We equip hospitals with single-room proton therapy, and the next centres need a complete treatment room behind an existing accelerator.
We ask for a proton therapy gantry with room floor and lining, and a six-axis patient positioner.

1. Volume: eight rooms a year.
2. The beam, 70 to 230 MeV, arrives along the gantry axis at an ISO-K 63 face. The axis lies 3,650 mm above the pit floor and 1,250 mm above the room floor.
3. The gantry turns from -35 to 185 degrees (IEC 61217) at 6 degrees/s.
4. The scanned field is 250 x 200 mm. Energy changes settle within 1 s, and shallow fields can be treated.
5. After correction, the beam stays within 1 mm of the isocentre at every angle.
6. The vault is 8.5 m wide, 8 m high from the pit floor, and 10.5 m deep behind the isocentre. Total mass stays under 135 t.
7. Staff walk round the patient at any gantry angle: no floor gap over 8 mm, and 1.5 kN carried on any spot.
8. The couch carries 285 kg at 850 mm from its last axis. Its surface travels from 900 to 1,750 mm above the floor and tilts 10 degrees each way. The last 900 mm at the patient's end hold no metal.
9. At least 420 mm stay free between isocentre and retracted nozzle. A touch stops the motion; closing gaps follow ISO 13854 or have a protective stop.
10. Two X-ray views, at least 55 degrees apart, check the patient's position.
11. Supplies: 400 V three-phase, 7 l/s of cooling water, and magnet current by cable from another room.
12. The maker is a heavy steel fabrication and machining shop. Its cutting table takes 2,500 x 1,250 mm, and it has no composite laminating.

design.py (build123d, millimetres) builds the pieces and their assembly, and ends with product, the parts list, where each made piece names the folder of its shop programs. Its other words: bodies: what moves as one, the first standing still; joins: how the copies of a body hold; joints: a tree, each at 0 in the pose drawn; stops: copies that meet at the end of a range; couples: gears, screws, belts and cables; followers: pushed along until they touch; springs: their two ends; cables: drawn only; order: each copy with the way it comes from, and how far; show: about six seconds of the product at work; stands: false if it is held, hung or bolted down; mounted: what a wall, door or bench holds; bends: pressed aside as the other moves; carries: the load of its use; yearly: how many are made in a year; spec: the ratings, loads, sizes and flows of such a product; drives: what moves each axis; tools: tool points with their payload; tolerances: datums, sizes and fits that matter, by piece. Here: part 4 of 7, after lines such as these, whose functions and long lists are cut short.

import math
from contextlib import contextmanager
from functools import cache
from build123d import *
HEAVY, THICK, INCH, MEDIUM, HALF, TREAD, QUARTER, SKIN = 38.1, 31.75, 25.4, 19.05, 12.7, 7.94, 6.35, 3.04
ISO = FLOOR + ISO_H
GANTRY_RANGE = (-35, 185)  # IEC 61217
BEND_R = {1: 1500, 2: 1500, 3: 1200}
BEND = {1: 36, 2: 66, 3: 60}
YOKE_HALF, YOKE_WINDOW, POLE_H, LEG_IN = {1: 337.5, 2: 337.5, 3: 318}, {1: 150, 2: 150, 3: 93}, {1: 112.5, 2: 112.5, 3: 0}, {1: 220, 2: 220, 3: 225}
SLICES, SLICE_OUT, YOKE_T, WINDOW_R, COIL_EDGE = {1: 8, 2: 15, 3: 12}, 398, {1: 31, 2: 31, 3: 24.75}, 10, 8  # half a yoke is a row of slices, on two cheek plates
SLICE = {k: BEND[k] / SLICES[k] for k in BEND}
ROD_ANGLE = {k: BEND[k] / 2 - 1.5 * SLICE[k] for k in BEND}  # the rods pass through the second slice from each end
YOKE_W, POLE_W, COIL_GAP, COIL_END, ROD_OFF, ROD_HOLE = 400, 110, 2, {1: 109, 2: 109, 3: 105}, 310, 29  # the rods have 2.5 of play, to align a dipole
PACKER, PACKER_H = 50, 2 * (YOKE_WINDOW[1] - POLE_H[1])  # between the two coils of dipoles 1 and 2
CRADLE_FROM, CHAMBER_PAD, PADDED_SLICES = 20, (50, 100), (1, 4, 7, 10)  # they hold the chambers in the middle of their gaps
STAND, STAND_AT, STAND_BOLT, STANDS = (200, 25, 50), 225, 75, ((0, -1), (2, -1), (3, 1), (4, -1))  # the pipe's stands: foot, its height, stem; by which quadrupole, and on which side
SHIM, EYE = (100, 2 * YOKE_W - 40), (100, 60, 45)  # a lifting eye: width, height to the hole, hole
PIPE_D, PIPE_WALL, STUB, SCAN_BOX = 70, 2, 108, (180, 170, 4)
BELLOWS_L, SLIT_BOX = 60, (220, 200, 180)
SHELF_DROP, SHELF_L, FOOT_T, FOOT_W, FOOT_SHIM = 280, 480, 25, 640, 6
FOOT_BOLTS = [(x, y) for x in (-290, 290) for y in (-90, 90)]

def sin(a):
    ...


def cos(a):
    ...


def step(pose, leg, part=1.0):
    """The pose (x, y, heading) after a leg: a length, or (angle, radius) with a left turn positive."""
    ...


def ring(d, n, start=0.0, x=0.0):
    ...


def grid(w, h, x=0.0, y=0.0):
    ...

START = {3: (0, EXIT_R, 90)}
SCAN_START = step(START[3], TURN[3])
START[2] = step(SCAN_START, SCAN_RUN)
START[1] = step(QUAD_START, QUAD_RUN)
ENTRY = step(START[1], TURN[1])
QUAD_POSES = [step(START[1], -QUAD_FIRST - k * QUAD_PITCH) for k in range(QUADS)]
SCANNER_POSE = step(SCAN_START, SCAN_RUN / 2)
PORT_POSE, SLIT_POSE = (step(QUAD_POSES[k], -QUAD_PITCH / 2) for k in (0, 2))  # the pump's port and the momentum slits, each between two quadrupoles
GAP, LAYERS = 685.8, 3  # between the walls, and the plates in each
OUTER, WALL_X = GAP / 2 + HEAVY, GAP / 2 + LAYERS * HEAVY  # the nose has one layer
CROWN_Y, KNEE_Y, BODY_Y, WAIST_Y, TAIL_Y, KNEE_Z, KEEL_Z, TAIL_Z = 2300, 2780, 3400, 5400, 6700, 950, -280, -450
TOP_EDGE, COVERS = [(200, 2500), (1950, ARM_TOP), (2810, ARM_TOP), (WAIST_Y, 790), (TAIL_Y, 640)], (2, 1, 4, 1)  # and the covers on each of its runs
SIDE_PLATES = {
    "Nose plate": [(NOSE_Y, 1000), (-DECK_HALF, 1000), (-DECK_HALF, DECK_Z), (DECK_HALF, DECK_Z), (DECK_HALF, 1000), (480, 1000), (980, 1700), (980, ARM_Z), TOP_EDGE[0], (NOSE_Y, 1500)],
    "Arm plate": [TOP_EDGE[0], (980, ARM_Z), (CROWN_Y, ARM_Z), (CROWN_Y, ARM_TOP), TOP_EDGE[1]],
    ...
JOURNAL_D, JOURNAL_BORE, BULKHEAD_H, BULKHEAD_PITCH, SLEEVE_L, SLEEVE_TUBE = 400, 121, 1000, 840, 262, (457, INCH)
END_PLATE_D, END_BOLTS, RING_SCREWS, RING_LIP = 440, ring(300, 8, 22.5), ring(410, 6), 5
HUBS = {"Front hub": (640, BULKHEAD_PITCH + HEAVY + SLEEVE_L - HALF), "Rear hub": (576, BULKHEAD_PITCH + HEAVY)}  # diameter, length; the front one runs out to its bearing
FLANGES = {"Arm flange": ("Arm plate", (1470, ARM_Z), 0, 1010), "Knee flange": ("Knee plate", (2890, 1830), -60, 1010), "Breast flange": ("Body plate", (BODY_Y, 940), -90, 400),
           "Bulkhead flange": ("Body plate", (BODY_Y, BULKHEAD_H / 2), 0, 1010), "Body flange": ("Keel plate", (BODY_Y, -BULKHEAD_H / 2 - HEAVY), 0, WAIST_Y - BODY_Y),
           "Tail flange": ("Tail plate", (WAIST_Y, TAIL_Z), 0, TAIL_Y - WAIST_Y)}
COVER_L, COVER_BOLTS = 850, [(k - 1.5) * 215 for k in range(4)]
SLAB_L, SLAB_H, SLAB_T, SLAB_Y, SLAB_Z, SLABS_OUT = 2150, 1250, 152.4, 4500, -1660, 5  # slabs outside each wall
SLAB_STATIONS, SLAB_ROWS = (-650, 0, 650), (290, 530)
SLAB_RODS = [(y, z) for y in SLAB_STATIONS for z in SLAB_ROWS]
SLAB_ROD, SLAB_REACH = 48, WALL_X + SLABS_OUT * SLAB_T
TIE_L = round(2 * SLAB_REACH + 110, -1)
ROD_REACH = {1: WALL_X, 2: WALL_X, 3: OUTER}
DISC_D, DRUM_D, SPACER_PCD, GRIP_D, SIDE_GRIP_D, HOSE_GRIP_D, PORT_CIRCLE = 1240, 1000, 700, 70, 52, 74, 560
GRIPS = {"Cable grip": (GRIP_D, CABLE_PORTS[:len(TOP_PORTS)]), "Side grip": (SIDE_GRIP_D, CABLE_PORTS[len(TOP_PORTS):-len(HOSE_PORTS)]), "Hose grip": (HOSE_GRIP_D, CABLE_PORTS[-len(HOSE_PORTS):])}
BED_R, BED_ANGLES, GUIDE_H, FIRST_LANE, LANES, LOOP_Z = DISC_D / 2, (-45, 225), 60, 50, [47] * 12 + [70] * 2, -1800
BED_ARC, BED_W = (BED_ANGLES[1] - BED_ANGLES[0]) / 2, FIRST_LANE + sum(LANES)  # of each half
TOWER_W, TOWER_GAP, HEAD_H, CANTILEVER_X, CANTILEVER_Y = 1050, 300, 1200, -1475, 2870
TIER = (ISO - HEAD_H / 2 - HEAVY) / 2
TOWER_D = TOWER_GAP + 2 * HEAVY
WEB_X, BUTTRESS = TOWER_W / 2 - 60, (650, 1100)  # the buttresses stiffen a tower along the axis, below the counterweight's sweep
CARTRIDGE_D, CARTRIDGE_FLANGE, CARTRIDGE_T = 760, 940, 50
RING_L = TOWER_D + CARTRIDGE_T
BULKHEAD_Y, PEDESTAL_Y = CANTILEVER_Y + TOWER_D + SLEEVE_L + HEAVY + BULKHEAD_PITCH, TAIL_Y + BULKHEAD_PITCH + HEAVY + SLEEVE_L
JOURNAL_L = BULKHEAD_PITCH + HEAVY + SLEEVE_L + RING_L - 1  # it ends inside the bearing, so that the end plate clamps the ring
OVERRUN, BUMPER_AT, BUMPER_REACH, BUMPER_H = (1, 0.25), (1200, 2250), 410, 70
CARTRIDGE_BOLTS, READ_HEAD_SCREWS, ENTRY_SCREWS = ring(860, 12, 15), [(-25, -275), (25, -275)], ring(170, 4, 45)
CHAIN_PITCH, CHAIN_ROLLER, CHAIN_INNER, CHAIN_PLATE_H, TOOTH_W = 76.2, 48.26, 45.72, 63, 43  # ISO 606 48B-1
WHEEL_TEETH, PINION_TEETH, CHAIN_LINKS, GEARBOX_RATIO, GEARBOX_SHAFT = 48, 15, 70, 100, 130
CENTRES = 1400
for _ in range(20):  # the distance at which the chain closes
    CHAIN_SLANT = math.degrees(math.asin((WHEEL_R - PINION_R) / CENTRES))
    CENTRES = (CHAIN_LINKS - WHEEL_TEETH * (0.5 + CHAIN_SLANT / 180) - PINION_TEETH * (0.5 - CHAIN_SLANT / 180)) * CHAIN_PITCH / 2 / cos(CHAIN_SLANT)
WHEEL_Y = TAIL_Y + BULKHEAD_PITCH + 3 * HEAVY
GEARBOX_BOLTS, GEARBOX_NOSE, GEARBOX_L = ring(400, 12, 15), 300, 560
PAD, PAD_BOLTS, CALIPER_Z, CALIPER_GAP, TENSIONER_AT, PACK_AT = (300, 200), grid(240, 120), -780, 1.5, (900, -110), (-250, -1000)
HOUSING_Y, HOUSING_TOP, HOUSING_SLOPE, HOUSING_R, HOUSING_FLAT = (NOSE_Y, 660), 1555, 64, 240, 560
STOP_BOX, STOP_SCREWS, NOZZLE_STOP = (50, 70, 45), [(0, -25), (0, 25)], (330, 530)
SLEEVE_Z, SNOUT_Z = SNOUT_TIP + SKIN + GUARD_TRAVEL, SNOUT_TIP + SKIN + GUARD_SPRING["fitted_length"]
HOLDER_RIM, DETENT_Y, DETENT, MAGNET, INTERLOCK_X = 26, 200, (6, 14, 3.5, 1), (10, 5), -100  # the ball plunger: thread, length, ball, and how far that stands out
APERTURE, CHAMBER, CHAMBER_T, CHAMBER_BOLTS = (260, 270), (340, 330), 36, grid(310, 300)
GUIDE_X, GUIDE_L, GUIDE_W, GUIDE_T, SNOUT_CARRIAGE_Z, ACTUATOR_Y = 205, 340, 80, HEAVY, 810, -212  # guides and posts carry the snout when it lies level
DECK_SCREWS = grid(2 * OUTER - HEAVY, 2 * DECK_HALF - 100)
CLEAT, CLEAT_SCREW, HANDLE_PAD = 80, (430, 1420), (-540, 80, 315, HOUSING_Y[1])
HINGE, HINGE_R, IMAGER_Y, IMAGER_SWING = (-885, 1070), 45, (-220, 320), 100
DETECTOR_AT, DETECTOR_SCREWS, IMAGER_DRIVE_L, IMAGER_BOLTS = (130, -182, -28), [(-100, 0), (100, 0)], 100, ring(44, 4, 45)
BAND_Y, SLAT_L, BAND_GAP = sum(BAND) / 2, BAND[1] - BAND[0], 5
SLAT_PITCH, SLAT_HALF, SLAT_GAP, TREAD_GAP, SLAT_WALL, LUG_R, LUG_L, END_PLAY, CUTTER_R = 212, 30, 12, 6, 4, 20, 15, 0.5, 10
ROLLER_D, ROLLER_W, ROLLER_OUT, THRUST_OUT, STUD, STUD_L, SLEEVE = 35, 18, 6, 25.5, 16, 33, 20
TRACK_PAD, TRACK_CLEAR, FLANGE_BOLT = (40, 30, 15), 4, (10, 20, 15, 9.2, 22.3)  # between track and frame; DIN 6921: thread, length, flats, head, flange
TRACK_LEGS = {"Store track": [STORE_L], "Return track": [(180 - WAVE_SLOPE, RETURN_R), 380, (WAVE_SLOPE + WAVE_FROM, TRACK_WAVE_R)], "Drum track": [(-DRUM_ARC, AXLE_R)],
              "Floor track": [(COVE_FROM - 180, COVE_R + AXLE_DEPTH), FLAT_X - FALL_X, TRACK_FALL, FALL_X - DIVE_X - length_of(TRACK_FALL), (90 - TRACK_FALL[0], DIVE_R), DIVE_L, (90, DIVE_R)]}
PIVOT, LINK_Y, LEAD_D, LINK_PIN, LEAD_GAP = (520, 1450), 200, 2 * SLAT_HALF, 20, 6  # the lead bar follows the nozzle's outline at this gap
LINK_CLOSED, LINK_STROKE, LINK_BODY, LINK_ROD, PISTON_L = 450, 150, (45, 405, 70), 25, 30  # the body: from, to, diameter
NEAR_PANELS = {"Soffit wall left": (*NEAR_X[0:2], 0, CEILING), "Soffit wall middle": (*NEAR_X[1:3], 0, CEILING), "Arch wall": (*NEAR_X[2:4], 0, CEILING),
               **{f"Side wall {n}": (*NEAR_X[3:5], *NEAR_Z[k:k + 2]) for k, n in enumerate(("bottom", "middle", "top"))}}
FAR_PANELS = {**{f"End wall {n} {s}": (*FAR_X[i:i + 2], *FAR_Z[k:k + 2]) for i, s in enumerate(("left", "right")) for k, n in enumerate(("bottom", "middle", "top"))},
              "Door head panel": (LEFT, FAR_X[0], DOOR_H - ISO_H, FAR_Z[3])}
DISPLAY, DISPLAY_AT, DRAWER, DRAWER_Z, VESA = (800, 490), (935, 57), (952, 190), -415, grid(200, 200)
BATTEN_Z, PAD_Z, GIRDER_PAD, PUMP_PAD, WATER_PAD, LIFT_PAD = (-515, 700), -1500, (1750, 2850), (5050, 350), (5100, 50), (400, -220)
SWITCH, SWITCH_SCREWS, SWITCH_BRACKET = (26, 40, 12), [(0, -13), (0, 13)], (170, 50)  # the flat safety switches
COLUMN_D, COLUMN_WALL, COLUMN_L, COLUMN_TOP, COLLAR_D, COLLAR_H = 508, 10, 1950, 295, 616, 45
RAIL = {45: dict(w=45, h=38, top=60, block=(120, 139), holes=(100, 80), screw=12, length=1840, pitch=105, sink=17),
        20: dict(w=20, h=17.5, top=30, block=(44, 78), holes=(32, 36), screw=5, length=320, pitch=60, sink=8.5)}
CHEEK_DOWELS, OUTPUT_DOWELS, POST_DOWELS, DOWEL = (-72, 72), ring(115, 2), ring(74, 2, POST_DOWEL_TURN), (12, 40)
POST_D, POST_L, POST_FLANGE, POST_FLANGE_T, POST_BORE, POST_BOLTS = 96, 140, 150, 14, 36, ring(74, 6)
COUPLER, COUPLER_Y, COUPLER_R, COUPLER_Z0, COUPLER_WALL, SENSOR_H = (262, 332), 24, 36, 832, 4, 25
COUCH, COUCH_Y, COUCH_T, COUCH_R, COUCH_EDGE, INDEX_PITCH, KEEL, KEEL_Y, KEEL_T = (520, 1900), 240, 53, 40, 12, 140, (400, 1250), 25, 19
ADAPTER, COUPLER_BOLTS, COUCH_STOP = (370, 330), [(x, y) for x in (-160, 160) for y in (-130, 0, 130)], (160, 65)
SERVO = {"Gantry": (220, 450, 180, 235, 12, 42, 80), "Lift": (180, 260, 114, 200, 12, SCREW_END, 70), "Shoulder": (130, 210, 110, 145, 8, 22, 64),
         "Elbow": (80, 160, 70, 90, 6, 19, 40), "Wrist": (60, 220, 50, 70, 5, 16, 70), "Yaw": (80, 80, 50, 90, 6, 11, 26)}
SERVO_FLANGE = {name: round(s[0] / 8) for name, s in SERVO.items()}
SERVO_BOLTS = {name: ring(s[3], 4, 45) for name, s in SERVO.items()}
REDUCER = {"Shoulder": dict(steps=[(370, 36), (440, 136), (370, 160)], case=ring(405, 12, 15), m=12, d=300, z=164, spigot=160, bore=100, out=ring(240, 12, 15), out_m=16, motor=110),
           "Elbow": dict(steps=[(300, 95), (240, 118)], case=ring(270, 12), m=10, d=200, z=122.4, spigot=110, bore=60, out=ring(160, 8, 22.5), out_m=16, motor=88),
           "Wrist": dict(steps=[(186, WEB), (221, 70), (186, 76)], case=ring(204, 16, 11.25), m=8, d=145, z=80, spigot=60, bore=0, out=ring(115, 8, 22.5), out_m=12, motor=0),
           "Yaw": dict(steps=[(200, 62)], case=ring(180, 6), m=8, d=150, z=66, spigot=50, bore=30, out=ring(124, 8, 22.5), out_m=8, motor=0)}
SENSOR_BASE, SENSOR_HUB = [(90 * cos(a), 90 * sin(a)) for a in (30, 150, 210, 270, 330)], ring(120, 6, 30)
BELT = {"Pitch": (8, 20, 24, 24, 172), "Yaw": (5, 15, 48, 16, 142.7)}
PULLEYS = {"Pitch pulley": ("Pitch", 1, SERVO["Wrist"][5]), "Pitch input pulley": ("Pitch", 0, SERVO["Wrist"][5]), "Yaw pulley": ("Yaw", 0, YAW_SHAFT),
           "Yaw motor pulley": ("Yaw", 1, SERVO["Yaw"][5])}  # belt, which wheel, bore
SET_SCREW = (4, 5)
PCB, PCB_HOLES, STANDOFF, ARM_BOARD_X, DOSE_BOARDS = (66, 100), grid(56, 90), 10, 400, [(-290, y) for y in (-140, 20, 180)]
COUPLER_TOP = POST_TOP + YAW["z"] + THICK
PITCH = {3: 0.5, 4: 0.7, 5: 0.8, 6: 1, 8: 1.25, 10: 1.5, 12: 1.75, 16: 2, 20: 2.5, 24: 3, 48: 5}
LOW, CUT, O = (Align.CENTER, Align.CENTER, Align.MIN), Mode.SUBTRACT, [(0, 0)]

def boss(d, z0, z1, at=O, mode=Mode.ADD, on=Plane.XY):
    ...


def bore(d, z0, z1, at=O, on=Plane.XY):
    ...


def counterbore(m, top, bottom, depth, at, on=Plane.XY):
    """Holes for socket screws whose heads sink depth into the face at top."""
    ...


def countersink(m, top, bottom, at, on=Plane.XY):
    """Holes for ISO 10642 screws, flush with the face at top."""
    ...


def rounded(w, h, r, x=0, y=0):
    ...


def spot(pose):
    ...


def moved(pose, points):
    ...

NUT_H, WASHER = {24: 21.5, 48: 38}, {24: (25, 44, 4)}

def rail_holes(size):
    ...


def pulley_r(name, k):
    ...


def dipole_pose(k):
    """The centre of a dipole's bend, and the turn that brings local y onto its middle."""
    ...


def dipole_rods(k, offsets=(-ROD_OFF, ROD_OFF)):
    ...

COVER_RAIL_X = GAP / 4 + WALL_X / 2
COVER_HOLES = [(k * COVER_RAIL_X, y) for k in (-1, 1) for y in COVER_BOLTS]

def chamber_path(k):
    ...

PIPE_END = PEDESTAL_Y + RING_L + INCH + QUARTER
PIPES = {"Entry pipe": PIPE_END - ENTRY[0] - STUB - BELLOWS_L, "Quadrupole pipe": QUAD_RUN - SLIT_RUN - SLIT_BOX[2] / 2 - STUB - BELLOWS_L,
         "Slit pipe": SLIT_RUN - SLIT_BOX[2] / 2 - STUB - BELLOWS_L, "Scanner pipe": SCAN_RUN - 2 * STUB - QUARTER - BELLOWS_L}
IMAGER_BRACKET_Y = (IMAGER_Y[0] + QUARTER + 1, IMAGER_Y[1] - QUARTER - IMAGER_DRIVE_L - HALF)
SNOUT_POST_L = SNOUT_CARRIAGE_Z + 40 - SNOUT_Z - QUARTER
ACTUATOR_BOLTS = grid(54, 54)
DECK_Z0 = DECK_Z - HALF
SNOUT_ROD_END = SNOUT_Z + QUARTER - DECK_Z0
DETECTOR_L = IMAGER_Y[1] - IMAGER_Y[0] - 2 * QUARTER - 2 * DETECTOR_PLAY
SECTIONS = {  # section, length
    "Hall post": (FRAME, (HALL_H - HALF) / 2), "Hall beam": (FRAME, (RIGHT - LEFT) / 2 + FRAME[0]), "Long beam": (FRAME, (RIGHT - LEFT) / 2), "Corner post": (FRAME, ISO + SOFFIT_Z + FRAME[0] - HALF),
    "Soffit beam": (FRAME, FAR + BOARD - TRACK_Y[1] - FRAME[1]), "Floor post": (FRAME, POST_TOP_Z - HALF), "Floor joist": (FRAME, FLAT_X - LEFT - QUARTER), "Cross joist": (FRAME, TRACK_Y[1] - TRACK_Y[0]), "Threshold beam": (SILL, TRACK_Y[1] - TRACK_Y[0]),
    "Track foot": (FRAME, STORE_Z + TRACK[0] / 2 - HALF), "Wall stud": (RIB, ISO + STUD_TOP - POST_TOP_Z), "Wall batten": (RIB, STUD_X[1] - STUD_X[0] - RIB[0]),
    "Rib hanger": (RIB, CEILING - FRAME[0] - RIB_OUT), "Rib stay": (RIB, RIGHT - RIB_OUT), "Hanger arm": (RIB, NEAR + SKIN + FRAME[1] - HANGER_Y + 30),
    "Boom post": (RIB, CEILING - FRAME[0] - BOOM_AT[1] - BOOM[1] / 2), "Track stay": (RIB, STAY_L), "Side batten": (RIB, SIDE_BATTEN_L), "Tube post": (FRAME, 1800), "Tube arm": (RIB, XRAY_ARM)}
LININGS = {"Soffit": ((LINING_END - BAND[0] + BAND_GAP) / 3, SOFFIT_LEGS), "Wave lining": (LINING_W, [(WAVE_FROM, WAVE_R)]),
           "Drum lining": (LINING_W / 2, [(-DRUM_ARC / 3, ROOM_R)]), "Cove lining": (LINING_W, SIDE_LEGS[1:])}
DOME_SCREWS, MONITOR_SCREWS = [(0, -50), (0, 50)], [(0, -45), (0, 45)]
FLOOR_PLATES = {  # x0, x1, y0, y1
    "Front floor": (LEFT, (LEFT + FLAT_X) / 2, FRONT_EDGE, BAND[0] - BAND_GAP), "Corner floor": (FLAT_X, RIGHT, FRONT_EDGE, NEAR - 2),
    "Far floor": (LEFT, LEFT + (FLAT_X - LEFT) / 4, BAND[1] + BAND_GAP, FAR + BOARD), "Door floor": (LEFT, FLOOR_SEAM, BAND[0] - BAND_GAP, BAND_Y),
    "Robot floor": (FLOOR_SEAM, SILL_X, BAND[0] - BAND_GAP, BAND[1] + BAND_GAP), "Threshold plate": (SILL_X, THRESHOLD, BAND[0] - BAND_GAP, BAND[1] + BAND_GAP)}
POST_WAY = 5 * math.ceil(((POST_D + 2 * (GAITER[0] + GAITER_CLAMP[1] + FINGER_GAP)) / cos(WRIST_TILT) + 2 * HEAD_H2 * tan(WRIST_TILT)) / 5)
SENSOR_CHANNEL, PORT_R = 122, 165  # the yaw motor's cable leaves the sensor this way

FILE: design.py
COUPLER_H = COUPLER_TOP + SENSOR_H - 4 - COUPLER_Z0


@cache
def make_coupler_cover():
    with BuildPart() as p:
        extrude(rounded(*COUPLER, COUPLER_R, 0, COUPLER_Y), COUPLER_H)
        fillet(p.faces().sort_by(Axis.Z)[0].edges(), 6)
        extrude(Pos(0, 0, COUPLER_WALL) * rounded(COUPLER[0] - 2 * COUPLER_WALL, COUPLER[1] - 2 * COUPLER_WALL, COUPLER_R - COUPLER_WALL, 0, COUPLER_Y), COUPLER_H, mode=CUT)
        bore(POST_FLANGE + 4, 0, COUPLER_WALL)
        bore(9, 0, COUPLER[0], [(COUCH_STOP[1], COUPLER_H - 9)], Plane.YZ)  # the stop button's cable
        for k in (-1, 1):
            countersink(5, k * COUPLER[0] / 2, 0, [(COUPLER_Y, COUPLER_TOP - THICK / 2 - COUPLER_Z0)], Plane.YZ)
    return p.part


@cache
def make_force_sensor():
    with BuildPart() as p:
        boss(200, 0, SENSOR_H - 3)
        boss(144, 0, SENSOR_H)
        bore(80, 0, SENSOR_H)
        extrude(Rot(0, 0, SENSOR_CHANNEL) * rounded(110, 22, 0, 55), 16, mode=CUT)
        counterbore(8, SENSOR_H - 3, 0, 9, SENSOR_BASE)
        bore(10, SENSOR_H - 19, SENSOR_H, SENSOR_HUB)
    return p.part


@cache
def make_couch_adapter():
    """The only metal in the top."""
    with BuildPart() as p:
        extrude(rounded(*ADAPTER, COUCH_R), INCH)
        countersink(10, INCH, 0, SENSOR_HUB)
        countersink(12, 0, INCH, COUPLER_BOLTS)
        countersink(5, INCH, 0, moved((*COUCH_STOP, 0), STOP_SCREWS))
    return p.part


INDEX_AT = [(k * (COUCH[0] / 2 - 20), COUCH_Y + j * INDEX_PITCH) for k in (-1, 1) for j in range(-6, 7)]


@cache
def make_couch_top():
    """Carbon skins on an even foam core, with a solid block over the adapter."""
    with BuildPart() as p:
        extrude(Pos(0, 0, KEEL_T) * rounded(*COUCH, COUCH_R, 0, COUCH_Y), COUCH_T)
        fillet(p.faces().sort_by(Axis.Z)[-1].edges(), COUCH_EDGE)
        extrude(rounded(*KEEL, COUCH_R, 0, KEEL_Y), KEEL_T)
        extrude(rounded(ADAPTER[0] + 2, ADAPTER[1] + 2, COUCH_R), INCH, mode=CUT)
        bore(8, KEEL_T + COUCH_T - 12, KEEL_T + COUCH_T, INDEX_AT)
        bore(12, INCH, INCH + 28, COUPLER_BOLTS)
    return p.part


# ======================================================================== Pieces: material and finish, or what is bought
STEEL, SOFT_IRON, STAINLESS, ALU, SHEET_ALU, PROFILE_ALU, CAST_ALU = ("structural steel S355", "mild steel S235", "stainless steel 304", "aluminium 6061-T6",
                                                                       "aluminium 5052-H32", "aluminium 6063-T6", "aluminium A356")
WHITE, DARK, GREY, BLUE, RED, LINO = "#f1f3f5 paint", "#1d2026 paint", "#8b9299 paint", "#2a5c9a paint", "#b5372b paint", "#d9dee3 paint"
PIECES = {}


def made(material, finish, *names, **more):
    for name in names:
        PIECES[name] = {"folder": name.lower().replace(" ", "_"), "material": material, "finish": finish, **more}


def bought(what, finish, material="steel", threads=None, **kilograms):
    """The parts of one unit; the threads are those of the first."""
    for key, kg in kilograms.items():
        PIECES[key.replace("_", " ")] = {"bought": what, "material": material, "finish": finish, "grams": round(kg * 1000, 2), **({"threads": threads} if threads else {})}
        threads = None


def tapped(m, z0, z1, points=O, male=False, pitch=None):
    return [{"male": male, "d": m, "pitch": pitch or PITCH[m], "from": [x, y, z0], "to": [x, y, z1]} for x, y in points]


made(STEEL, GREY, "Tower foot", "Tower plate", "Tower web", "Tower buttress", "Cantilever cheek", "Pedestal cheek", "Mounting pad", "Post foot", *SECTIONS, "Over rib", "Side rib", "Store track",
     *[f"{name} {side}" for name in list(TRACK_LEGS)[1:] for side in ("near", "far")], "Lift base", "Near mast", "Far mast", "Motor shelf", "Bearing shelf", "Brake shelf", "Saddle", "Column yoke",
     "Nut bracket", "Bracket gusset", "Column head", "Cable bar", "Rail pad", "Threshold rib", "Nozzle deck", "Snout guide")
made(STEEL, BLUE, *SIDE_PLATES, *FLANGES, "Cover rail", "Girder cover", "Batten", "Magnet shelf", "Bulkhead", *HUBS, "Drum flange", "Drum shell", "Drum bed", "Bed cheek", "Lane guide", "Wheel spacer", "Link lug", "Housing cleat")
made(STEEL, "steel", "Journal", "Bearing sleeve", "Bearing collar", "End plate", "Brake disc", "Dipole shim", "Dipole packer", "Foot shim", "Shelf shim", "Track pad", "Nut bar", "Wrist post", "Guard pin")
made(SOFT_IRON, GREY, "Counterweight")
made(SOFT_IRON, RED, *[f"Dipole {k} {part}" for k in BEND for part in ("cheek", "slice", "rod slice")], "Lifting eye")
made(STAINLESS, "stainless steel", *PIPES, *[f"Dipole {k} chamber" for k in BEND], "Entry flange", "Chamber lid", "Window frame", "Pipe stand", "Pipe ring")
made("alloy steel 42CrMo4", WHITE, "Lead bar")  # bar that is sold quenched and tempered
made(STEEL, WHITE, "Front filler", "Rear filler", "Column", "Boom", "Boom cap", "Hanger", "Couch adapter")
made(STEEL, DARK, "Pivot bracket", "Drive bracket")
made(SOFT_IRON, LINO, *FLOOR_PLATES)
made(SHEET_ALU, DARK, "Right flank", "Left flank", "Housing front", "Housing rear", "Housing floor", "Snout sleeve", "Snout back", "Touch guard", "Guard skirt")
made(SHEET_ALU, WHITE, *LININGS, *NEAR_PANELS, "Imager shell", "Handle cap")
made(PROFILE_ALU, WHITE, "Slat", "Lead slat", "Window slat", "Over rim", "Side rim", "Over lip", "Side lip", "Nozzle handle")
made(ALU, DARK, "Snout face", "Link lid", "Imager pivot end", "Imager drive end")
made(ALU, WHITE, "Forearm floor")
made(ALU, "aluminium", "Handle pad", "Snout post", "Elbow pedestal", "Roll bulkhead", "Knee", "Head back", "Pitch cheek", "Motor plate", "Pitch block", "Coupler plate", "Guard tube", "Tube flange")
made(CAST_ALU, WHITE, "First link", "Forearm hood")
made("ABS V0", "#f1f3f5 plastic", "Front shroud", "Rear shroud")
made("ABS V0", "#1d2026 plastic", "Nozzle cone")
made("ABS V0", "#f1f3f5 plastic", "Shroud block", "Cone block")
made("PA12", WHITE, "Head cover", "Coupler cover")
made("MDF", WHITE, *FAR_PANELS, "Niche back", "Laser niche back", "Small niche back", "Small laser niche back", "Drawer front", "Skirting")
made("phenolic laminate", "#6b4a2b plastic", "Coil packer", "Chamber cradle", "Chamber pad")
made("acetal (POM)", "#1d2026 plastic", "Collar", "Shifter holder")
made("spring steel", "steel", "Guard spring")
made("acrylic", "clear", "Range shifter")
made("acrylic", "#28344a plastic", "Slat port", "Laser window")
made("FR4", "green", "Sensor board")
made(STEEL, GREY, "Joist cap", "Track ear", "Switch bracket")

bought("spherical roller bearing 23180 in a sealed flanged cartridge, locating, with oil injection", GREY, threads=tapped(8, CARTRIDGE_T, CARTRIDGE_T - 20, READ_HEAD_SCREWS), Main_bearing=800, Main_bearing_ring=330)
bought("spherical roller bearing 23180 in a sealed flanged cartridge, floating, with oil injection", GREY, Floating_bearing=800, Floating_bearing_ring=330)
bought("absolute magnetic encoder ring, 440 bore", "steel", Encoder_ring=9)
bought("absolute encoder read head 24 V 2 W", "black plastic", "aluminium", Read_head=0.3)
bought(f"three-stage planetary gearbox {GEARBOX_RATIO}:1, 30 kN m", BLUE, "cast iron", tapped(12, GEARBOX_L, GEARBOX_L - 30, SERVO_BOLTS["Gantry"]), Gearbox=400, Gearbox_output=190, Gearbox_input=10)
bought("plate wheel ISO 606 48B-1, 48 teeth, bored and drilled", "blackened steel", Chain_wheel=305)
bought("sprocket ISO 606 48B-1, 15 teeth, hardened, keyed", "blackened steel", Chain_pinion=44)
bought("roller chain ISO 606 48B-1, 70 links", "steel", Drive_chain=133)
bought("screw-set chain tensioner for 48B-1, with polyamide shoe and lock nut", "zinc steel", Tensioner=32)
bought("floating disc brake caliper 80 kN, spring-applied, released by oil at 160 bar", RED, "cast iron", Caliper=90)
bought("hydraulic brake power pack 400 V 750 W, 160 bar, with accumulator, pressure switch and two 24 V 30 W dump valves", GREY, Power_pack=32)
bought("terminal box IP54 with twelve keyed sockets", "light grey paint", Terminal_box=5)
bought("DC terminal box 1000 V 630 A with twelve M63 glands", "light grey paint", Magnet_box=24)
bought("flow and return manifold DN50 with five pairs of outlets, valves and flow switches", "stainless steel", STAINLESS, Water_manifold=16)
bought("twin hose connection DN50 with stop valves", "stainless steel", STAINLESS, Water_inlet=9)
bought("hydraulic end buffer 5 kJ, 50 stroke, with two limit switches", "#e0b020 paint", End_buffer=38)
bought("ISO-K 63 bellows with clamp flange and weld ends", "stainless steel", STAINLESS, Bellows=0.9)
bought("motorised beam slits with wire grid profile monitor, 24 V 40 W, weld ends", "stainless steel", STAINLESS, Slit_box=28)
bought(f"split rubber cable grip for a {GRIP_D} hole", "black rubber", "rubber", Cable_grip=0.1)
bought(f"split rubber cable grip for a {SIDE_GRIP_D} hole", "black rubber", "rubber", Side_grip=0.06)
bought(f"split rubber hose grip for a {HOSE_GRIP_D} hole", "black rubber", "rubber", Hose_grip=0.12)
bought("ISO-KF 25 weld stub, 1 inch tube, 150 long", "stainless steel", STAINLESS, Pump_port=0.2)
bought("turbomolecular pumping station 24 V 150 W, with backing pump and gauge", "light grey paint", "aluminium", Vacuum_pump=15)
for k, kg in zip(BEND, (200, 330, 290)):
    bought(f"water-cooled potted copper coil for dipole {k}, 600 A, with water headers and thermostat", "copper", "copper", **{f"Dipole_{k}_coil": kg})
bought("water-cooled quadrupole magnet with split yoke and steering windings, 78 bore, 200 A", "#e0b020 paint", Quadrupole=315)
bought("water-cooled quadrupole magnet with split yoke and steering windings, 78 bore, 200 A", "copper", "copper", Quadrupole_coils=75)
bought("two-axis scanning magnet, 400 A", "#3c8c50 paint", Scanner=340)
bought("two-axis scanning magnet, 400 A", "copper", "copper", Scanner_coils=150)
bought("polyester beam window 210 x 200", "clear", "PET", Beam_window=0.015)
bought("polyester beam window 130 round", "clear", "PET", Entry_window=0.006)
bought("ionisation chamber with strip readout, 260 x 270 field, 24 V", "aluminium", "aluminium", Dose_chamber=4)
bought("ball screw linear actuator 24 V 100 W, 2 kN, 200 stroke, with brake and encoder", "aluminium", "aluminium", Snout_actuator=2.5)
bought("ball screw linear actuator 24 V 100 W, 2 kN, 200 stroke, with brake and encoder", "chrome", threads=tapped(6, SNOUT_ROD_END, SNOUT_ROD_END + 20), Snout_rod=1)
bought("strain wave servo actuator size 20, 160:1, 24 V 100 W, with brake and encoder", "black paint", "aluminium", tapped(5, 0, 12, IMAGER_BOLTS), Imager_drive=1.4)
bought("strain wave servo actuator size 20, 160:1, 24 V 100 W, with brake and encoder", "steel", threads=tapped(5, IMAGER_DRIVE_L, IMAGER_DRIVE_L - 12, IMAGER_BOLTS), Imager_output=0.5)
bought("flat panel X-ray detector 24 V 25 W", "dark grey plastic", "aluminium", tapped(5, 0, 15, DETECTOR_SCREWS) + tapped(5, DETECTOR_L, DETECTOR_L - 15, DETECTOR_SCREWS), Detector=4.5)
bought("X-ray monoblock with collimator, fed with 400 V; its 125 kV generator and its tube share one oil tank", "light grey paint", "aluminium", Xray_tube=24)
bought("stud track roller KR35 with thrust pad, spacer sleeve 16 x 20 x 15.5 and thread lock", "steel", threads=tapped(STUD, -LUG_L - END_PLAY, -STUD_L, male=True, pitch=1.5), Track_roller=0.22)
bought("hex flange bolt M10 x 20, class 8.8, zinc plated, DIN 6921", "zinc steel", threads=tapped(FLANGE_BOLT[0], -3, -FLANGE_BOLT[1], male=True), Flange_bolt=0.0276)
PUSH_LINK = f"ball screw linear actuator 48 V 300 W, 5 kN, {LINK_STROKE} stroke, with brake and encoder"
bought(PUSH_LINK, "aluminium", "aluminium", Push_link=6)
bought(PUSH_LINK, "chrome", threads=tapped(16, -LEAD_D / 2, -3, male=True), Push_rod=1.1)
bought("pressure-sensitive safety edge, threshold profile, 1820 long", "#d9dee3 rubber", "rubber", Threshold_edge=0.4)
bought("shoulder screw ISO 7379 20 x 20, M16", "blackened steel", threads=tapped(16, -20, -38, male=True), Link_pin=0.15)
bought("shoulder screw ISO 7379 10 x 8, M8", "blackened steel", threads=tapped(8, -8, -20, male=True), Imager_pin=0.02)
bought(f"threaded rod M{SLAB_ROD} 8.8", "zinc steel", threads=tapped(SLAB_ROD, 0, -TIE_L, male=True), Tie_rod=32)
bought(f"hexagon nut ISO 4032 M{SLAB_ROD}", "zinc steel", threads=tapped(SLAB_ROD, 0, NUT_H[SLAB_ROD]), Tie_nut=0.95)
bought("flush door in its frame, with lever handle", WHITE, "plywood", Door=35)
bought("flat display 36 inch, 230 V 60 W", "#e8eef6 plastic", "ABS", tapped(6, 0, 14, VESA), Display=7)
bought("recessed touch panel 24 V 20 W with stop button", "#555c64 plastic", "ABS", Control_panel=3)
bought("emergency stop button in its box, two contacts", "#e0b020 plastic", "ABS", tapped(5, 0, 14, STOP_SCREWS), Stop_button=0.15)
bought("polyester beam window 300 x 330", "clear", "PET", Guard_window=0.05)
bought("ball plunger M6 x 14, slot, steel, 7 to 14 N", "blackened steel", threads=tapped(DETENT[0], 0, -DETENT[1], male=True), Ball_plunger=0.002)
bought("ball plunger M6 x 14, slot, steel, 7 to 14 N", "steel", Plunger_ball=0.000175)
bought("coded magnetic safety switch 40 x 26 x 12, 24 V, two outputs", "#b5372b plastic", "PBT", tapped(4, 0, 9, SWITCH_SCREWS), Shifter_switch=0.04)
bought("coded magnet 10 x 5 for a safety switch", "#b5372b plastic", "PBT", Coded_magnet=0.002)
bought("pressure-sensitive safety bumper, 12 thick with 8 of overtravel, moulded to outline", "#f1f3f5 rubber", "rubber", Link_guard=2.5)
bought("flat inductive safety switch 40 x 26 x 12, 24 V, two outputs, 4 range", "#e0b020 plastic", "PBT", tapped(4, 0, 9, SWITCH_SCREWS), Safety_switch=0.04)
bought("dome camera 24 V 15 W", "#f1f3f5 plastic", "ABS", tapped(8, 0, -25, DOME_SCREWS), Dome_housing=2.5)
bought("dome camera 24 V 15 W", "#15181d plastic", "PC", Dome=0.8)
bought("room monitor 19 inch on its pendant, 24 V 30 W", "#f1f3f5 plastic", "ABS", tapped(8, 0, -25, MONITOR_SCREWS), Room_monitor=5)
bought("profile rail size 45, 1840 long, holes at 105", "steel", Lift_rail=19)
bought("flanged ball carriage size 45, bored 11", "steel", Lift_carriage=2.8)
bought("profile rail size 20, 320 long", "steel", Snout_rail=0.7)
bought("ball carriage size 20", "steel", threads=tapped(5, RAIL[20]["top"], RAIL[20]["top"] - 9, grid(*RAIL[20]["holes"])), Snout_carriage=0.3)
bought("ball screw 50 x 10 with flanged nut and machined ends", "steel", Ball_screw=23, Ball_nut=2.6)
bought("flanged angular contact bearing unit, 35 bore", "blackened steel", Screw_bearing=3.1, Screw_bearing_ring=1)
bought("end stop buffer 38 x 123 with M10 stud", "black plastic", "aluminium", tapped(10, 0, -20, male=True), Buffer=0.3)
bought("keyed servo coupling 35 / 35", "aluminium", "aluminium", Coupling=0.9)
bought("spring-applied safety brake 60 N m, 24 V 45 W", "black paint", Lift_brake=8, Brake_rotor=1.2)
RATIO, MOTOR_GEAR = {"Shoulder": 200, "Elbow": 200, "Wrist": 161, "Yaw": 160}, {"Gantry": 4, "Shoulder": 3, "Elbow": 3, "Wrist": 20, "Yaw": 6}
for name, watts, case_kg, rotor_kg in (("Gantry", 11000, 55, 20), ("Lift", 4400, 18, 6), ("Shoulder", 1500, 7, 2), ("Elbow", 750, 2.6, 0.7), ("Wrist", 400, 2.6, 0.6), ("Yaw", 200, 1.2, 0.3)):
    what = f"AC servo motor 400 V {watts} W with brake and absolute encoder" + (f", geared {MOTOR_GEAR[name]}:1" if name in MOTOR_GEAR else "")
    bought(what, "black paint", "aluminium", **{f"{name}_motor": case_kg, f"{name}_rotor": rotor_kg})
for name, tilt, case_kg, output_kg, input_kg in (("Shoulder", 20, 55, 25, 0.35), ("Elbow", 12, 32, 16, 0.2), ("Wrist", 4.4, 11.5, 5.5, 0.15), ("Yaw", 3.3, 8.5, 4, 0.45)):
    r = REDUCER[name]
    what = f"cycloidal reducer {RATIO[name]}:1, size {max(r['steps'])[0]}, with seals and a roller moment bearing for {tilt} kN m"
    holes = tapped(8, 0, 20, r["case"]) if name == "Yaw" else tapped(SERVO[name][4], 0, 18, moved((r["motor"], 0, 0), SERVO_BOLTS[name]))
    bought(what, "blackened steel", threads=holes, **{f"{name}_reducer": case_kg})
    bought(what, "steel", threads=tapped(r["out_m"], r["z"], r["z"] - 2 * r["out_m"], r["out"]), **{f"{name}_output": output_kg, f"{name}_input": input_kg}, **({"Pitch_input": 0.5} if name == "Wrist" else {}))
for name, (pitch, width, *_) in BELT.items():
    bought(f"timing belt HTD {pitch}M, {width} wide", "black rubber", "rubber", **{f"{name}_belt": 0.04})
for (name, (belt, k, shaft)), kg in zip(PULLEYS.items(), (0.15, 0.14, 0.2, 0.02)):
    ends = [[0, round(r, 2), BELT[belt][1] / 2 + 1] for r in (pulley_r(belt, k) - 0.1 * BELT[belt][0], shaft / 2)]
    hole = {"male": False, "d": SET_SCREW[0], "pitch": PITCH[SET_SCREW[0]], "from": ends[0], "to": ends[1]}
    bought(f"timing pulley HTD {BELT[belt][0]}M, {BELT[belt][2 + k]} teeth, {('plain', 'flanged')[k]}, keyed", "aluminium", "aluminium", [hole], **{name: kg})
bought("six-axis force sensor 10 kN, 4 kN m, 24 V", "aluminium", threads=tapped(10, SENSOR_H, SENSOR_H - 19, SENSOR_HUB), Force_sensor=4)
bought("capsule slip ring 35 x 90, four ways for 400 V 2 A and twenty for signals", "aluminium", "aluminium", Slip_ring=0.2, Slip_rotor=0.08)
bought(f"flat rubber gaiter, {POST_D} bore, for a {POST_WAY} opening", "#1d2026 rubber", "rubber", Wrist_gaiter=0.11)
bought("stepless ear clamp 100, 7 wide", "stainless steel", "stainless steel", Gaiter_clamp=0.012)
bought("carbon fibre and foam couch top for proton therapy, 1900 x 520, indexed, for 285 kg", WHITE, "carbon fibre", tapped(12, INCH, INCH + 28, COUPLER_BOLTS), Couch_top=22)
bought("spring-applied holding brake 25 N m, 24 V 25 W", "black paint", Pitch_brake=1.9, Pitch_brake_rotor=0.3)
bought(f"diamond locating pin {DOWEL[0]} x {DOWEL[1]}, hardened and ground", "steel", Diamond_pin=0.03)
bought("slotted spring dowel sleeve ISO 8752 16 x 20", "blackened steel", Lid_sleeve=0.018)
bought(f"rubber wiper ring for a {COLUMN_D} column", "black rubber", "rubber", Wiper=0.2)
PIECES["Set screw"] = {"bought": f"ISO4026 M{SET_SCREW[0]}x{SET_SCREW[1]}"}
PIECES["Dowel"] = {"bought": f"ISO2338 {DOWEL[0]}x{DOWEL[1]}"}
bought("hexagon standoff M3 x 10, male and female", "brass", "brass", tapped(3, 0, -6, male=True) + tapped(3, STANDOFF, STANDOFF - 7), Standoff=0.002)

# ======================================================================== Where each copy goes, in the order of assembly
AT, BODIES, JOINS, ORDER = {}, {"frame": []}, [], [[]]
X, Y, Z, MINUS_X, MINUS_Y, MINUS_Z = (1, 0, 0), (0, 1, 0), (0, 0, 1), (-1, 0, 0), (0, -1, 0), (0, 0, -1)
G, YZ, XZ, FLIP, ABOUT = Pos(0, 0, ISO), Plane.YZ.location, Plane.XZ.location, Rot(180, 0, 0), Rot(0, 180, 0)


def point(at, *local):
    return [round(v, 3) for v in (at * Pos(*local)).position]


def direction(at, way):
    return [round(b - a, 5) for a, b in zip(at.position, (at * Pos(*way)).position)]


def copy_of(name, body, at):
    AT.setdefault(name, []).append(at)
    BODIES.setdefault(body, []).append(f"{name}-{len(AT[name])}")
    return BODIES[body][-1]


def put(copies, way, travel, then=()):
    """then: further moves on the way out."""
    ORDER[-1].append({"put": copies, **({"path": [[round(v * travel, 2) for v in way], *map(list, then)]} if then else {"from": list(way), "travel": travel})})
    return copies


def fit(name, body, at, way=Z, travel=100, to=(), join="weld", then=()):
    """One copy, which comes from way in its own axes and is joined to others."""
    copy, = put([copy_of(name, body, at)], direction(at, way), travel, then)
    JOINS.extend([copy, other, join] for other in ([to] if isinstance(to, str) else to))
    return copy


def unit(at, way, travel, *parts, then=()):
    """The parts (name, body, and a place of its own if it is turned) of a bought unit."""
    return put([copy_of(name, body, own[0] if own else at) for name, body, *own in parts], direction(at, way), travel, then)


def lay(name, body, at):
    """A chain or belt, laid round its wheels."""
    ORDER[-1].append({"put": [copy_of(name, body, at)], "in_place": "wound"})


def bolts(m, length, body, at, z, points, flip=False, kind="Screw", reach=5, then=()):
    """Fasteners whose heads bear at z; flipped ones go in from below."""
    name = f"{kind} M{m}" + f"x{length}" * (kind not in ("Nut", "Washer"))
    standard = {"Washer": "ISO7089", "Screw": "ISO4762", "Countersunk screw": "ISO10642", "Bolt": "ISO4017", "Nut": "ISO4032", "Rod": "ROD"}[kind]
    PIECES[name] = {"bought": f"{standard} {name.split()[-1]}"}
    places = [at * Pos(x, y, z) * Rot(180 * flip, 0, 0) for x, y in points]
    return put([copy_of(name, body, q) for q in places], direction(places[0], Z), length + reach, then)


@contextmanager
def group(name, way=None, travel=0):
    """What is built aside, and then put in place as one."""
    ORDER.append([])
    yield
    steps = ORDER.pop()
    ORDER[0].append({"group": name, "steps": steps})
    if way:
        put(["@" + name], way, travel)


def side(x, y=0, z=0):
    """A plate in the girder's plane, from x to the right."""
    return G * Pos(x, y, z) * YZ


def cross(y, x=0, z=0):
    """A plate across the axis, from y toward the room."""
    return G * Pos(x, y, z) * XZ


def back(y, x=0, z=0):
    return cross(y, x, z) * ABOUT


def on_beam(pose, turn=0):
    """y runs upstream along the beam, until it is turned about x."""
    return G * Pos(0, *pose[:2]) * Rot(pose[2] + turn, 0, 0)


def servo(name, body, rotor, at, travel=100, turn=0, reach=5, screw=0, then=()):
    """turn points its socket."""
    parts = unit(at, MINUS_Z, travel, (f"{name} motor", body, at * Rot(0, 0, turn)), (f"{name} rotor", rotor), then=then)
    m = SERVO[name][4]
    bolts(m, screw or {5: 20, 6: 25, 8: 30, 12: 50}[m], body, at, -SERVO_FLANGE[name], SERVO_BOLTS[name], flip=True, reach=reach)
    return parts


def pulley(name, body, at, way):
    """It slides onto its key, and a set screw locks it."""
    belt, _, shaft = PULLEYS[name]
    fit(name, body, at, way, 30)
    fit("Set screw", body, at * Pos(0, shaft / 2 + SET_SCREW[1], BELT[belt][1] / 2 + 1) * Rot(-90, 0, 0), travel=25)


def sensor_board(body, at):
    put([copy_of("Standoff", body, at * Pos(*q)) for q in PCB_HOLES], direction(at, Z), 10)
    fit("Sensor board", body, at * Pos(0, 0, STANDOFF), travel=20)
    bolts(3, 8, body, at, STANDOFF + 1.6, PCB_HOLES)


def on_pad(name, body, pad, foot=6, way=Z, reach=5):
    """A bought unit with a foot of that thickness, on a mounting pad."""
    fit(name, body, pad * Pos(0, 0, INCH), way)
    bolts(16, {6: 30, 25: 45}[foot], body, pad, INCH + foot, PAD_BOLTS, reach=reach)


def housing_cover(name, at, way, travel, face, blocks, screws):
    """A formed cover with its bonded blocks, screwed on from inside the housing."""
    with group(name.lower(), way, travel):
        cover = fit(name, "gantry", at)
        for pose in blocks:
            fit(f"{name.split()[1].title()} block", "gantry", face * spot(pose) * XZ, X, 30, cover, "glue")
    bolts(6, 25, "gantry", face, -SKIN, screws, flip=True)


def tower(x, y, cheek):
    """Foot, two tiers of plates and webs, buttresses, and the cheeks that take a main bearing."""
    foot = fit("Tower foot", "frame", Pos(x, y + TOWER_D / 2, 0))
    below = [foot, foot]
    for z in (HEAVY, HEAVY + TIER):
        below = [fit("Tower plate", "frame", Pos(x, y + v, z) * XZ, Y, to=under) for v, under in zip((HEAVY, TOWER_D), below)]
        for k in (-1, 1):
            for web in (WEB_X - HEAVY, WEB_X):
                fit("Tower web", "frame", Pos(x + k * web - HEAVY / 2, y + TOWER_D / 2, z) * YZ, (0, 0, k), 160, below)
        if z == HEAVY:
            for web in (-WEB_X, 0, WEB_X):
                fit("Tower buttress", "frame", Pos(x + web - HEAVY / 2, y + TOWER_D, z) * YZ, Y, to=[foot, below[1]])
    return [fit(cheek, "frame", cross(y + v), Y, to=under) for v, under in zip((HEAVY, TOWER_D), below)]


def main_bearing(name, at, journal):
    """Heated and pushed up to the sleeve, and clamped there by the end plate."""
    _, inner = unit(at, Z, RING_L + 20, (name, "frame"), (f"{name} ring", "gantry"))
    JOINS.append([inner, journal, "press"])
    bolts(24, 80, "frame", at, CARTRIDGE_T, CARTRIDGE_BOLTS, kind="Bolt")
    fit("End plate", "gantry", at * Pos(0, 0, CARTRIDGE_T), travel=30)
    bolts(20, 60, "gantry", at, CARTRIDGE_T + INCH, END_BOLTS)


# ---- Cantilever, girder, pedestal and drive
cheeks = tower(CANTILEVER_X, CANTILEVER_Y, "Cantilever cheek")
fit("Tower web", "frame", G * Pos(CANTILEVER_X - TOWER_W / 2, CANTILEVER_Y + TOWER_D / 2, HEAD_H / 2 - HEAVY) * Rot(0, 0, -90), to=cheeks)
BUMPERS = [cross(CANTILEVER_Y + TOWER_D) * Rot(0, 0, -g - k * past) * Pos(k * (WALL_X + BUMPER_REACH), up) * (ABOUT if k > 0 else FLIP) for g, k, past, up in zip(GANTRY_RANGE, (-1, 1), OVERRUN, BUMPER_AT)]
for at, plates in zip(BUMPERS, (cheeks[1], ["Tower plate-2", "Tower plate-4"])):
    fit("Mounting pad", "frame", at, to=plates)
SEAMS = {"Arm plate": ["Nose plate"], "Crown plate": ["Arm plate"], "Knee plate": ["Crown plate"], "Body plate": ["Knee plate"], "Tail plate": ["Body plate"], "Keel plate": ["Body plate", "Tail plate"]}
WALL = {}


def girder_wall(k):
    """The inner layer of a side, and the outer ones, which leave out the nose."""
    for layer in range(LAYERS):
        for name in list(SIDE_PLATES)[layer > 0:]:
            near = [WALL[key] for key in [*[(n, k, layer) for n in SEAMS.get(name, [])], (name, k, layer - 1)] if key in WALL]
            WALL[name, k, layer] = fit(name, "gantry", side(k * (GAP / 2 + (layer + 0.5) * HEAVY) - HEAVY / 2), (0, 0, k), to=near)


def walls(name):
    return [WALL[name, k, 0] for k in (-1, 1)]


COVER_AT = []  # each cover's place on the top edge, and the side plate under it
for (a, b), count, names in zip(zip(TOP_EDGE, TOP_EDGE[1:]), COVERS, (["Arm plate"] * 2, ["Crown plate"], ["Crown plate"] * 2 + ["Knee plate"] * 2, ["Tail plate"])):
    middle = ((a[0] + b[0]) / 2, (a[1] + b[1]) / 2, math.degrees(math.atan2(b[1] - a[1], b[0] - a[0])))
    COVER_AT += [(on_beam(step(middle, (i - (count - 1) / 2) * (COVER_L + 4))), name) for i, name in enumerate(names)]
GIRDER_BOX, MANIFOLD, PUMP = side(-WALL_X, *GIRDER_PAD) * ABOUT, side(-WALL_X, *WATER_PAD) * ABOUT * Rot(0, 0, -90), side(WALL_X, *PUMP_PAD)

with group("girder", Y, 700):
    girder_wall(-1)
    between = [(plate, fit(name, "gantry", on_beam((*start, slope)), X)) for name, (plate, start, slope, _) in FLANGES.items()]
    between += [("Keel plate", fit("Batten", "gantry", on_beam((SLAB_Y + y, SLAB_Z + (sum(SLAB_ROWS) - HEAVY) / 2, 0)), X)) for y in SLAB_STATIONS]
    between += [(name, fit("Magnet shelf", "gantry", on_beam(q) * Pos(0, 0, -SHELF_DROP - FOOT_SHIM - HEAVY), X)) for q, name in zip(QUAD_POSES, ["Body plate"] * 2 + ["Knee plate"] * 3)]
    between += [("Arm plate", fit("Magnet shelf", "gantry", on_beam(SCANNER_POSE) * Pos(0, 0, SHELF_DROP + FOOT_SHIM), X))]
    bulkheads = [fit("Bulkhead", "gantry", cross(BULKHEAD_Y - k * BULKHEAD_PITCH), X, 700) for k in (0, 1)]
    girder_wall(1)
    JOINS.extend([copy, wall, "weld"] for name, copy in between + [("Body plate", b) for b in bulkheads] for wall in walls(name))
    for at, name in COVER_AT:
        for k in (-1, 1):
            fit("Cover rail", "gantry", at * Pos(k * COVER_RAIL_X, 0), to=[WALL[name, k, 0], WALL[name, k, LAYERS - 1]])
    flange = fit("Drum flange", "gantry", back(TAIL_Y), to=walls("Tail plate"))
    shells = [fit("Drum shell", "gantry", back(TAIL_Y + HEAVY) * Rot(0, 0, a), to=flange) for a in (0, 180)]
    JOINS.append([*shells, "weld"])
    disc = fit("Brake disc", "gantry", back(TAIL_Y + BULKHEAD_PITCH), to=shells)
    for a in (BED_ANGLES[0], BED_ANGLES[0] + BED_ARC):
        at, out = back(TAIL_Y + HEAVY) * Rot(0, 0, 180 - a - BED_ARC), (cos(BED_ARC / 2), sin(BED_ARC / 2), 0)
        bed = fit("Drum bed", "gantry", at, out, 450, [flange, fit("Bed cheek", "gantry", at * Pos(0, 0, BED_W), out, 400, shells)])
        for k in range(len(LANES)):
            fit("Lane guide", "gantry", at * Pos(0, 0, FIRST_LANE + sum(LANES[:k])), out, 450, bed)
    journals = []
    for name, at, plates, shoulder in (("Front hub", cross(BULKHEAD_Y), bulkheads, "Bearing collar"), ("Rear hub", back(TAIL_Y), [flange, disc], "Bearing sleeve")):
        length = HUBS[name][1]
        hub = fit(name, "gantry", at, Z, length + 20, plates)
        fit(shoulder, "gantry", at * Pos(0, 0, length), to=hub)
        journals.append(fit("Journal", "gantry", at, Z, BULKHEAD_PITCH + SLEEVE_L + 60, hub, "press"))
        JOINS.append([journals[-1], hub, "weld"])
    for k in (1, 2):
        fit("Wheel spacer", "gantry", back(TAIL_Y + BULKHEAD_PITCH + k * HEAVY), Z, JOURNAL_L)
    fit("Chain wheel", "gantry", cross(WHEEL_Y + TOOTH_W), MINUS_Z, JOURNAL_L)
    bolts(24, 150, "gantry", back(WHEEL_Y), TOOTH_W, ring(SPACER_PCD, 12), kind="Bolt")
    for at, name, k in ((GIRDER_BOX, "Arm plate", -1), (MANIFOLD, "Body plate", -1), (PUMP, "Body plate", 1)):
        fit("Mounting pad", "gantry", at, to=WALL[name, k, LAYERS - 1])
    for k, face in ((1, cross), (-1, back)):
        fit("Housing cleat", "gantry", face(HOUSING_Y[1] + (k - 1) * HALF / 2) * Pos(*CLEAT_SCREW), X, to=WALL["Nose plate", k, 0])
        for v in (-1, 1):
            fit("Link lug", "gantry", face(BAND_Y + v * (LINK_Y - MEDIUM - END_PLAY) + k * MEDIUM / 2) * Pos(*PIVOT), X, to=WALL["Nose plate", k, 0])
    for name, y in zip(("Pivot bracket", "Drive bracket"), IMAGER_BRACKET_Y):
        fit(name, "gantry", cross(y + HALF, *HINGE), MINUS_X, to=WALL["Nose plate", -1, 0])
PEDESTAL_BACK = PEDESTAL_Y + TOWER_D
CALIPER_PAD, TENSIONER_PAD = cross(PEDESTAL_Y, 0, CALIPER_Z), cross(PEDESTAL_Y, *TENSIONER_AT)
MAGNET_BOX, WATER_INLET = cross(PEDESTAL_Y, -20, PAD_Z), cross(PEDESTAL_Y, -360, PAD_Z)
SUPPLY_BOX, SIGNAL_BOX, POWER_PACK = back(PEDESTAL_BACK, 250, PAD_Z), back(PEDESTAL_BACK, -250, PAD_Z), back(PEDESTAL_BACK, *PACK_AT)
with group("pedestal", Y, 600):
    tower(0, PEDESTAL_Y, "Pedestal cheek")
    for at, plate in ((CALIPER_PAD, "Tower plate-7"), (TENSIONER_PAD, "Pedestal cheek-1"), (MAGNET_BOX, "Tower plate-7"), (WATER_INLET, "Tower plate-7"), *[(at, "Tower plate-8") for at in (SUPPLY_BOX, SIGNAL_BOX, POWER_PACK)]):
        fit("Mounting pad", "frame", at, to=plate)
main_bearing("Main bearing", cross(CANTILEVER_Y), journals[0])
main_bearing("Floating bearing", back(PEDESTAL_BACK), journals[1])
fit("Encoder ring", "gantry", cross(CANTILEVER_Y - CARTRIDGE_T))
bolts(6, 20, "gantry", cross(CANTILEVER_Y - CARTRIDGE_T), INCH + RING_LIP, RING_SCREWS)
fit("Read head", "frame", cross(CANTILEVER_Y - CARTRIDGE_T))
bolts(8, 40, "frame", cross(CANTILEVER_Y - CARTRIDGE_T), 26, READ_HEAD_SCREWS)
GEARBOX = back(PEDESTAL_BACK, CENTRES)
GANTRY_MOTOR = GEARBOX * Pos(0, 0, GEARBOX_L) * FLIP
unit(GEARBOX, Z, 650, ("Gearbox", "frame"), ("Gearbox output", "drive pinion", GEARBOX * Rot(0, 0, 180)), ("Gearbox input", "gantry rotor"))
bolts(20, 75, "frame", GEARBOX, 40, GEARBOX_BOLTS)
servo("Gantry", "frame", "gantry rotor", GANTRY_MOTOR)
fit("Chain pinion", "drive pinion", cross(WHEEL_Y + TOOTH_W, CENTRES), Z, 130, "Gearbox output-1", "press")
on_pad("Tensioner", "frame", TENSIONER_PAD, 25)
lay("Drive chain", "frame", cross(WHEEL_Y + CHAIN_INNER / 2))  # at one end of its side play, where the teeth guide its inner plates
on_pad("Caliper", "frame", CALIPER_PAD, 25, MINUS_Y)
for name, at in (("Terminal box", SUPPLY_BOX), ("Terminal box", SIGNAL_BOX), ("Magnet box", MAGNET_BOX), ("Water inlet", WATER_INLET), ("Power pack", POWER_PACK)):
    on_pad(name, "frame", at, reach=200)
for at in BUMPERS:
    on_pad("End buffer", "frame", at, 25)
on_pad("Water manifold", "gantry", MANIFOLD)
on_pad("Terminal box", "gantry", GIRDER_BOX)
on_pad("Vacuum pump", "gantry", PUMP)
for name, (_, places) in GRIPS.items():
    for q in places:
        fit(name, "gantry", back(TAIL_Y + HEAVY) * Pos(*q), travel=45, to=flange, join="press")

# ---- Beam line and counterweight
for k in BEND:
    D, up = side(0) * spot(dipole_pose(k)), -1 if k == 1 else 1
    packed = []
    for half, turned in (("left", D), ("right", D * ABOUT)):
        with group(f"dipole {k} {half}"):
            outer = fit(f"Dipole {k} cheek", "gantry", turned * Pos(0, 0, -YOKE_HALF[k]))
            cheek, slices = fit(f"Dipole {k} cheek", "gantry", turned * Pos(0, 0, YOKE_T[k] - YOKE_HALF[k]), to=outer), []
            for i in range(SLICES[k]):
                at = turned * Rot(0, 0, (i + 0.5) * SLICE[k] - BEND[k] / 2) * Pos(0, BEND_R[k])
                slices.append(fit(f"Dipole {k} rod slice" if i in (1, SLICES[k] - 2) else f"Dipole {k} slice", "gantry", at, Z, YOKE_HALF[k], cheek))
                JOINS.extend([slices[-1], before, "glue"] for before in slices[-2:-1])
                if not POLE_H[k] and i in PADDED_SLICES:
                    packed.append(fit("Chamber pad", "gantry", at * Pos(0, 0, -YOKE_WINDOW[k]), to=slices[-1], join="glue"))
            edge = BEND_R[k] + YOKE_W if up > 0 else math.sqrt((BEND_R[k] - YOKE_W) ** 2 - (EYE[0] / 2) ** 2)
            fit("Lifting eye", "gantry", turned * Pos(0, edge, YOKE_T[k] - THICK / 2 - YOKE_HALF[k]) * Rot(0, 0, 90 - 90 * up), Y, to=[outer, cheek])
            coil = fit(f"Dipole {k} coil", "gantry", turned * Pos(0, 0, -YOKE_WINDOW[k]), Z, 200, [slices[0], slices[-1]], "glue")
            if half == "left" and POLE_H[k]:
                packed.append(coil)
                for a in (-BEND[k] / 3, 0, BEND[k] / 3):
                    for v in (-1, 1):
                        fit("Coil packer", "gantry", D * Rot(0, 0, a) * Pos(0, BEND_R[k] + v * (POLE_W + LEG_IN[k]) / 2, -PACKER_H / 2), to=coil, join="glue")
    with group(f"chamber {k}"):
        chamber = fit(f"Dipole {k} chamber", "gantry", side(0))
        if POLE_H[k]:
            for a in (2 - BEND[k] / 2, -BEND[k] / 6, BEND[k] / 6, BEND[k] / 2 - 2):
                for v in (-1, 1):
                    fit("Chamber cradle", "gantry", D * Rot(0, 0, a) * Pos(0, BEND_R[k]) * Rot(0, 0, 90 * v) * XZ * Pos(0, 0, -MEDIUM / 2), X, 30, [chamber, *packed], "glue")
        else:
            JOINS.extend([chamber, pad, "glue"] for pad in packed)
    with group(f"dipole {k}", direction(D, Y) if up > 0 else Z, 1300):
        put([f"@dipole {k} left"], MINUS_X, 100)
        put([f"@chamber {k}"], X, 220)
        put([f"@dipole {k} right"], X, 200)
        if k == 3:
            EXIT = on_beam(chamber_path(3)[0], 90) * Rot(0, 0, 90)
            fit("Beam window", "gantry", EXIT * Pos(0, 0, QUARTER), to=fit("Window frame", "gantry", EXIT, to=chamber), join="glue")
            fit("Chamber lid", "gantry", on_beam(step(SCAN_START, STUB), -90) * Rot(0, 0, 90), to=chamber)
    for turned in (D, D * ABOUT):
        for a in (-ROD_ANGLE[k], ROD_ANGLE[k]):
            fit("Dipole packer" if k == 3 else "Dipole shim", "gantry", turned * Rot(0, 0, a) * Pos(0, BEND_R[k], YOKE_HALF[k]), (0, up, 0), 1000)
    length = 10 * math.ceil(ROD_REACH[k] / 5) + 70
    bolts(24, length, "gantry", D, length / 2, dipole_rods(k), kind="Rod")
    for v in (-1, 1):
        bolts(24, 40, "gantry", D, v * ROD_REACH[k], dipole_rods(k), v < 0, "Washer")
        bolts(24, 40, "gantry", D, v * (ROD_REACH[k] + WASHER[24][2]), dipole_rods(k), v < 0, "Nut")
PORT_AT, PORT_Z = on_beam(PORT_POSE), PIPE_D / 2 - 2.5 * PIPE_WALL
for q in QUAD_POSES:
    fit("Foot shim", "gantry", on_beam(q) * Pos(0, 0, -SHELF_DROP - FOOT_SHIM))
with group("quadrupoles", direction(on_beam(START[1]), Z), 1200):
    slits = fit("Slit box", "gantry", on_beam(SLIT_POSE, -90))
    for name, way, quads, chamber in (("Quadrupole pipe", 1, QUAD_POSES[2::-1], "Dipole 1 chamber-1"), ("Slit pipe", -1, QUAD_POSES[3:], "Dipole 2 chamber-1")):
        at = on_beam(step(SLIT_POSE, way * SLIT_BOX[2] / 2), -90 * way)
        pipe = fit(name, "gantry", at, to=slits)
        for q in quads:
            unit(on_beam(q, 90), (0, 0, -way), PIPES[name], ("Quadrupole", "gantry"), ("Quadrupole coils", "gantry"))
        fit("Bellows", "gantry", at * Pos(0, 0, PIPES[name]), to=[pipe, chamber])
    fit("Pump port", "gantry", PORT_AT * Pos(0, 0, PORT_Z), to="Quadrupole pipe-1")
    for i, k in STANDS:
        fit("Pipe stand", "gantry", on_beam(step(QUAD_POSES[i], k * STAND_AT), 90) * Pos(0, 0, -INCH / 2), MINUS_Y, 50, "Quadrupole pipe-1" if i < 3 else "Slit pipe-1")
for i, k in STANDS:
    bolts(10, 50, "gantry", on_beam(QUAD_POSES[i]), STAND[1] - SHELF_DROP - FOOT_SHIM, [(v * STAND_BOLT, k * STAND_AT) for v in (-1, 1)])
for q in QUAD_POSES:
    bolts(20, 65, "gantry", on_beam(q), FOOT_T - SHELF_DROP, FOOT_BOLTS)
with group("scanner", direction(on_beam(SCANNER_POSE), MINUS_Z), 600):
    at = on_beam(step(SCAN_START, STUB + QUARTER), -90)
    pipe = fit("Scanner pipe", "gantry", at, to="Chamber lid-1")
    unit(on_beam(SCANNER_POSE, -90), Z, 500, ("Scanner", "gantry"), ("Scanner coils", "gantry"))
    fit("Bellows", "gantry", at * Pos(0, 0, PIPES["Scanner pipe"]), to=[pipe, "Dipole 2 chamber-1"])
    fit("Foot shim", "gantry", on_beam(SCANNER_POSE) * Pos(0, 0, SHELF_DROP))
bolts(20, 65, "gantry", on_beam(SCANNER_POSE), SHELF_DROP - FOOT_T, FOOT_BOLTS, flip=True, kind="Bolt")
with group("entry pipe", Y, JOURNAL_L + 150):
    pipe = fit("Entry pipe", "gantry", back(ENTRY[0] + STUB + BELLOWS_L))
    fit("Pipe ring", "gantry", back(TAIL_Y + 20), MINUS_Z, TAIL_Y - ENTRY[0], pipe)
    fit("Bellows", "gantry", back(ENTRY[0] + STUB), MINUS_Z, to=[pipe, "Dipole 1 chamber-1"])
    flange = fit("Entry flange", "gantry", back(PIPE_END - QUARTER), to=pipe)
bolts(8, 25, "gantry", back(PIPE_END), 0, ENTRY_SCREWS)
fit("Entry window", "gantry", back(PIPE_END), to=flange, join="glue")
for at, _ in COVER_AT:
    fit("Girder cover", "gantry", at * Pos(0, 0, HEAVY), travel=30)
    bolts(24, 70, "gantry", at, 2 * HEAVY, COVER_HOLES, kind="Bolt")
SLABS = side(0, SLAB_Y, SLAB_Z)
put([copy_of("Tie rod", "gantry", SLABS * Pos(*q, TIE_L / 2)) for q in SLAB_RODS], X, TIE_L)
for i in range(SLABS_OUT):  # left and right in turn, so that the caliper can hold the frame
    for k in (-1, 1):
        fit("Counterweight", "gantry", SLABS * Pos(0, 0, k * (WALL_X + (i + 0.5) * SLAB_T) - SLAB_T / 2), (0, 0, k), SLABS_OUT * SLAB_T + 100)
for k in (-1, 1):
    put([copy_of("Tie nut", "gantry", SLABS * Pos(*q, k * SLAB_REACH) * Rot(90 - 90 * k, 0, 0)) for q in SLAB_RODS], (k, 0, 0), 70)

# ---- Nozzle
DECK, SNOUT_FACE = G * Pos(0, 0, DECK_Z0), G * Pos(0, 0, SNOUT_Z)
GUIDES = [Rot(0, 0, a) * DECK * Pos(GUIDE_X, 0, -GUIDE_L) * YZ for a in (0, 180)]
with group("nozzle deck", MINUS_Z, 300):
    deck = fit("Nozzle deck", "gantry", DECK)
    for at in GUIDES:
        fit("Snout guide", "gantry", at, MINUS_Y, to=deck)
        fit("Snout rail", "gantry", at * Pos(0, 0, GUIDE_T))
        bolts(5, 20, "gantry", at, GUIDE_T + RAIL[20]["h"] - RAIL[20]["sink"], rail_holes(20))
    for k in (1, 2, 3):
        fit("Dose chamber", "gantry", DECK * Pos(0, 0, -k * CHAMBER_T), MINUS_Z, GUIDE_L)
    bolts(6, 120, "gantry", DECK, -3 * CHAMBER_T, CHAMBER_BOLTS, flip=True)
    unit(DECK * Pos(0, ACTUATOR_Y), MINUS_Z, 100, ("Snout actuator", "gantry"), ("Snout rod", "snout"))
    bolts(6, 20, "gantry", DECK * Pos(0, ACTUATOR_Y), -8, ACTUATOR_BOLTS, flip=True)
    for at in DOSE_BOARDS:
        sensor_board("gantry", DECK * Pos(*at, HALF))
bolts(10, 35, "gantry", DECK, 0, DECK_SCREWS, flip=True)
for at in GUIDES:
    carriage = at * Pos(0, SNOUT_CARRIAGE_Z - DECK_Z0 + GUIDE_L, GUIDE_T)
    fit("Snout carriage", "snout", carriage, MINUS_Y, GUIDE_L)
    fit("Snout post", "snout", carriage * Pos(0, 40 - SNOUT_POST_L, RAIL[20]["top"]), travel=50)
    bolts(5, 45, "snout", carriage, RAIL[20]["top"] + GUIDE_T, grid(*RAIL[20]["holes"]))
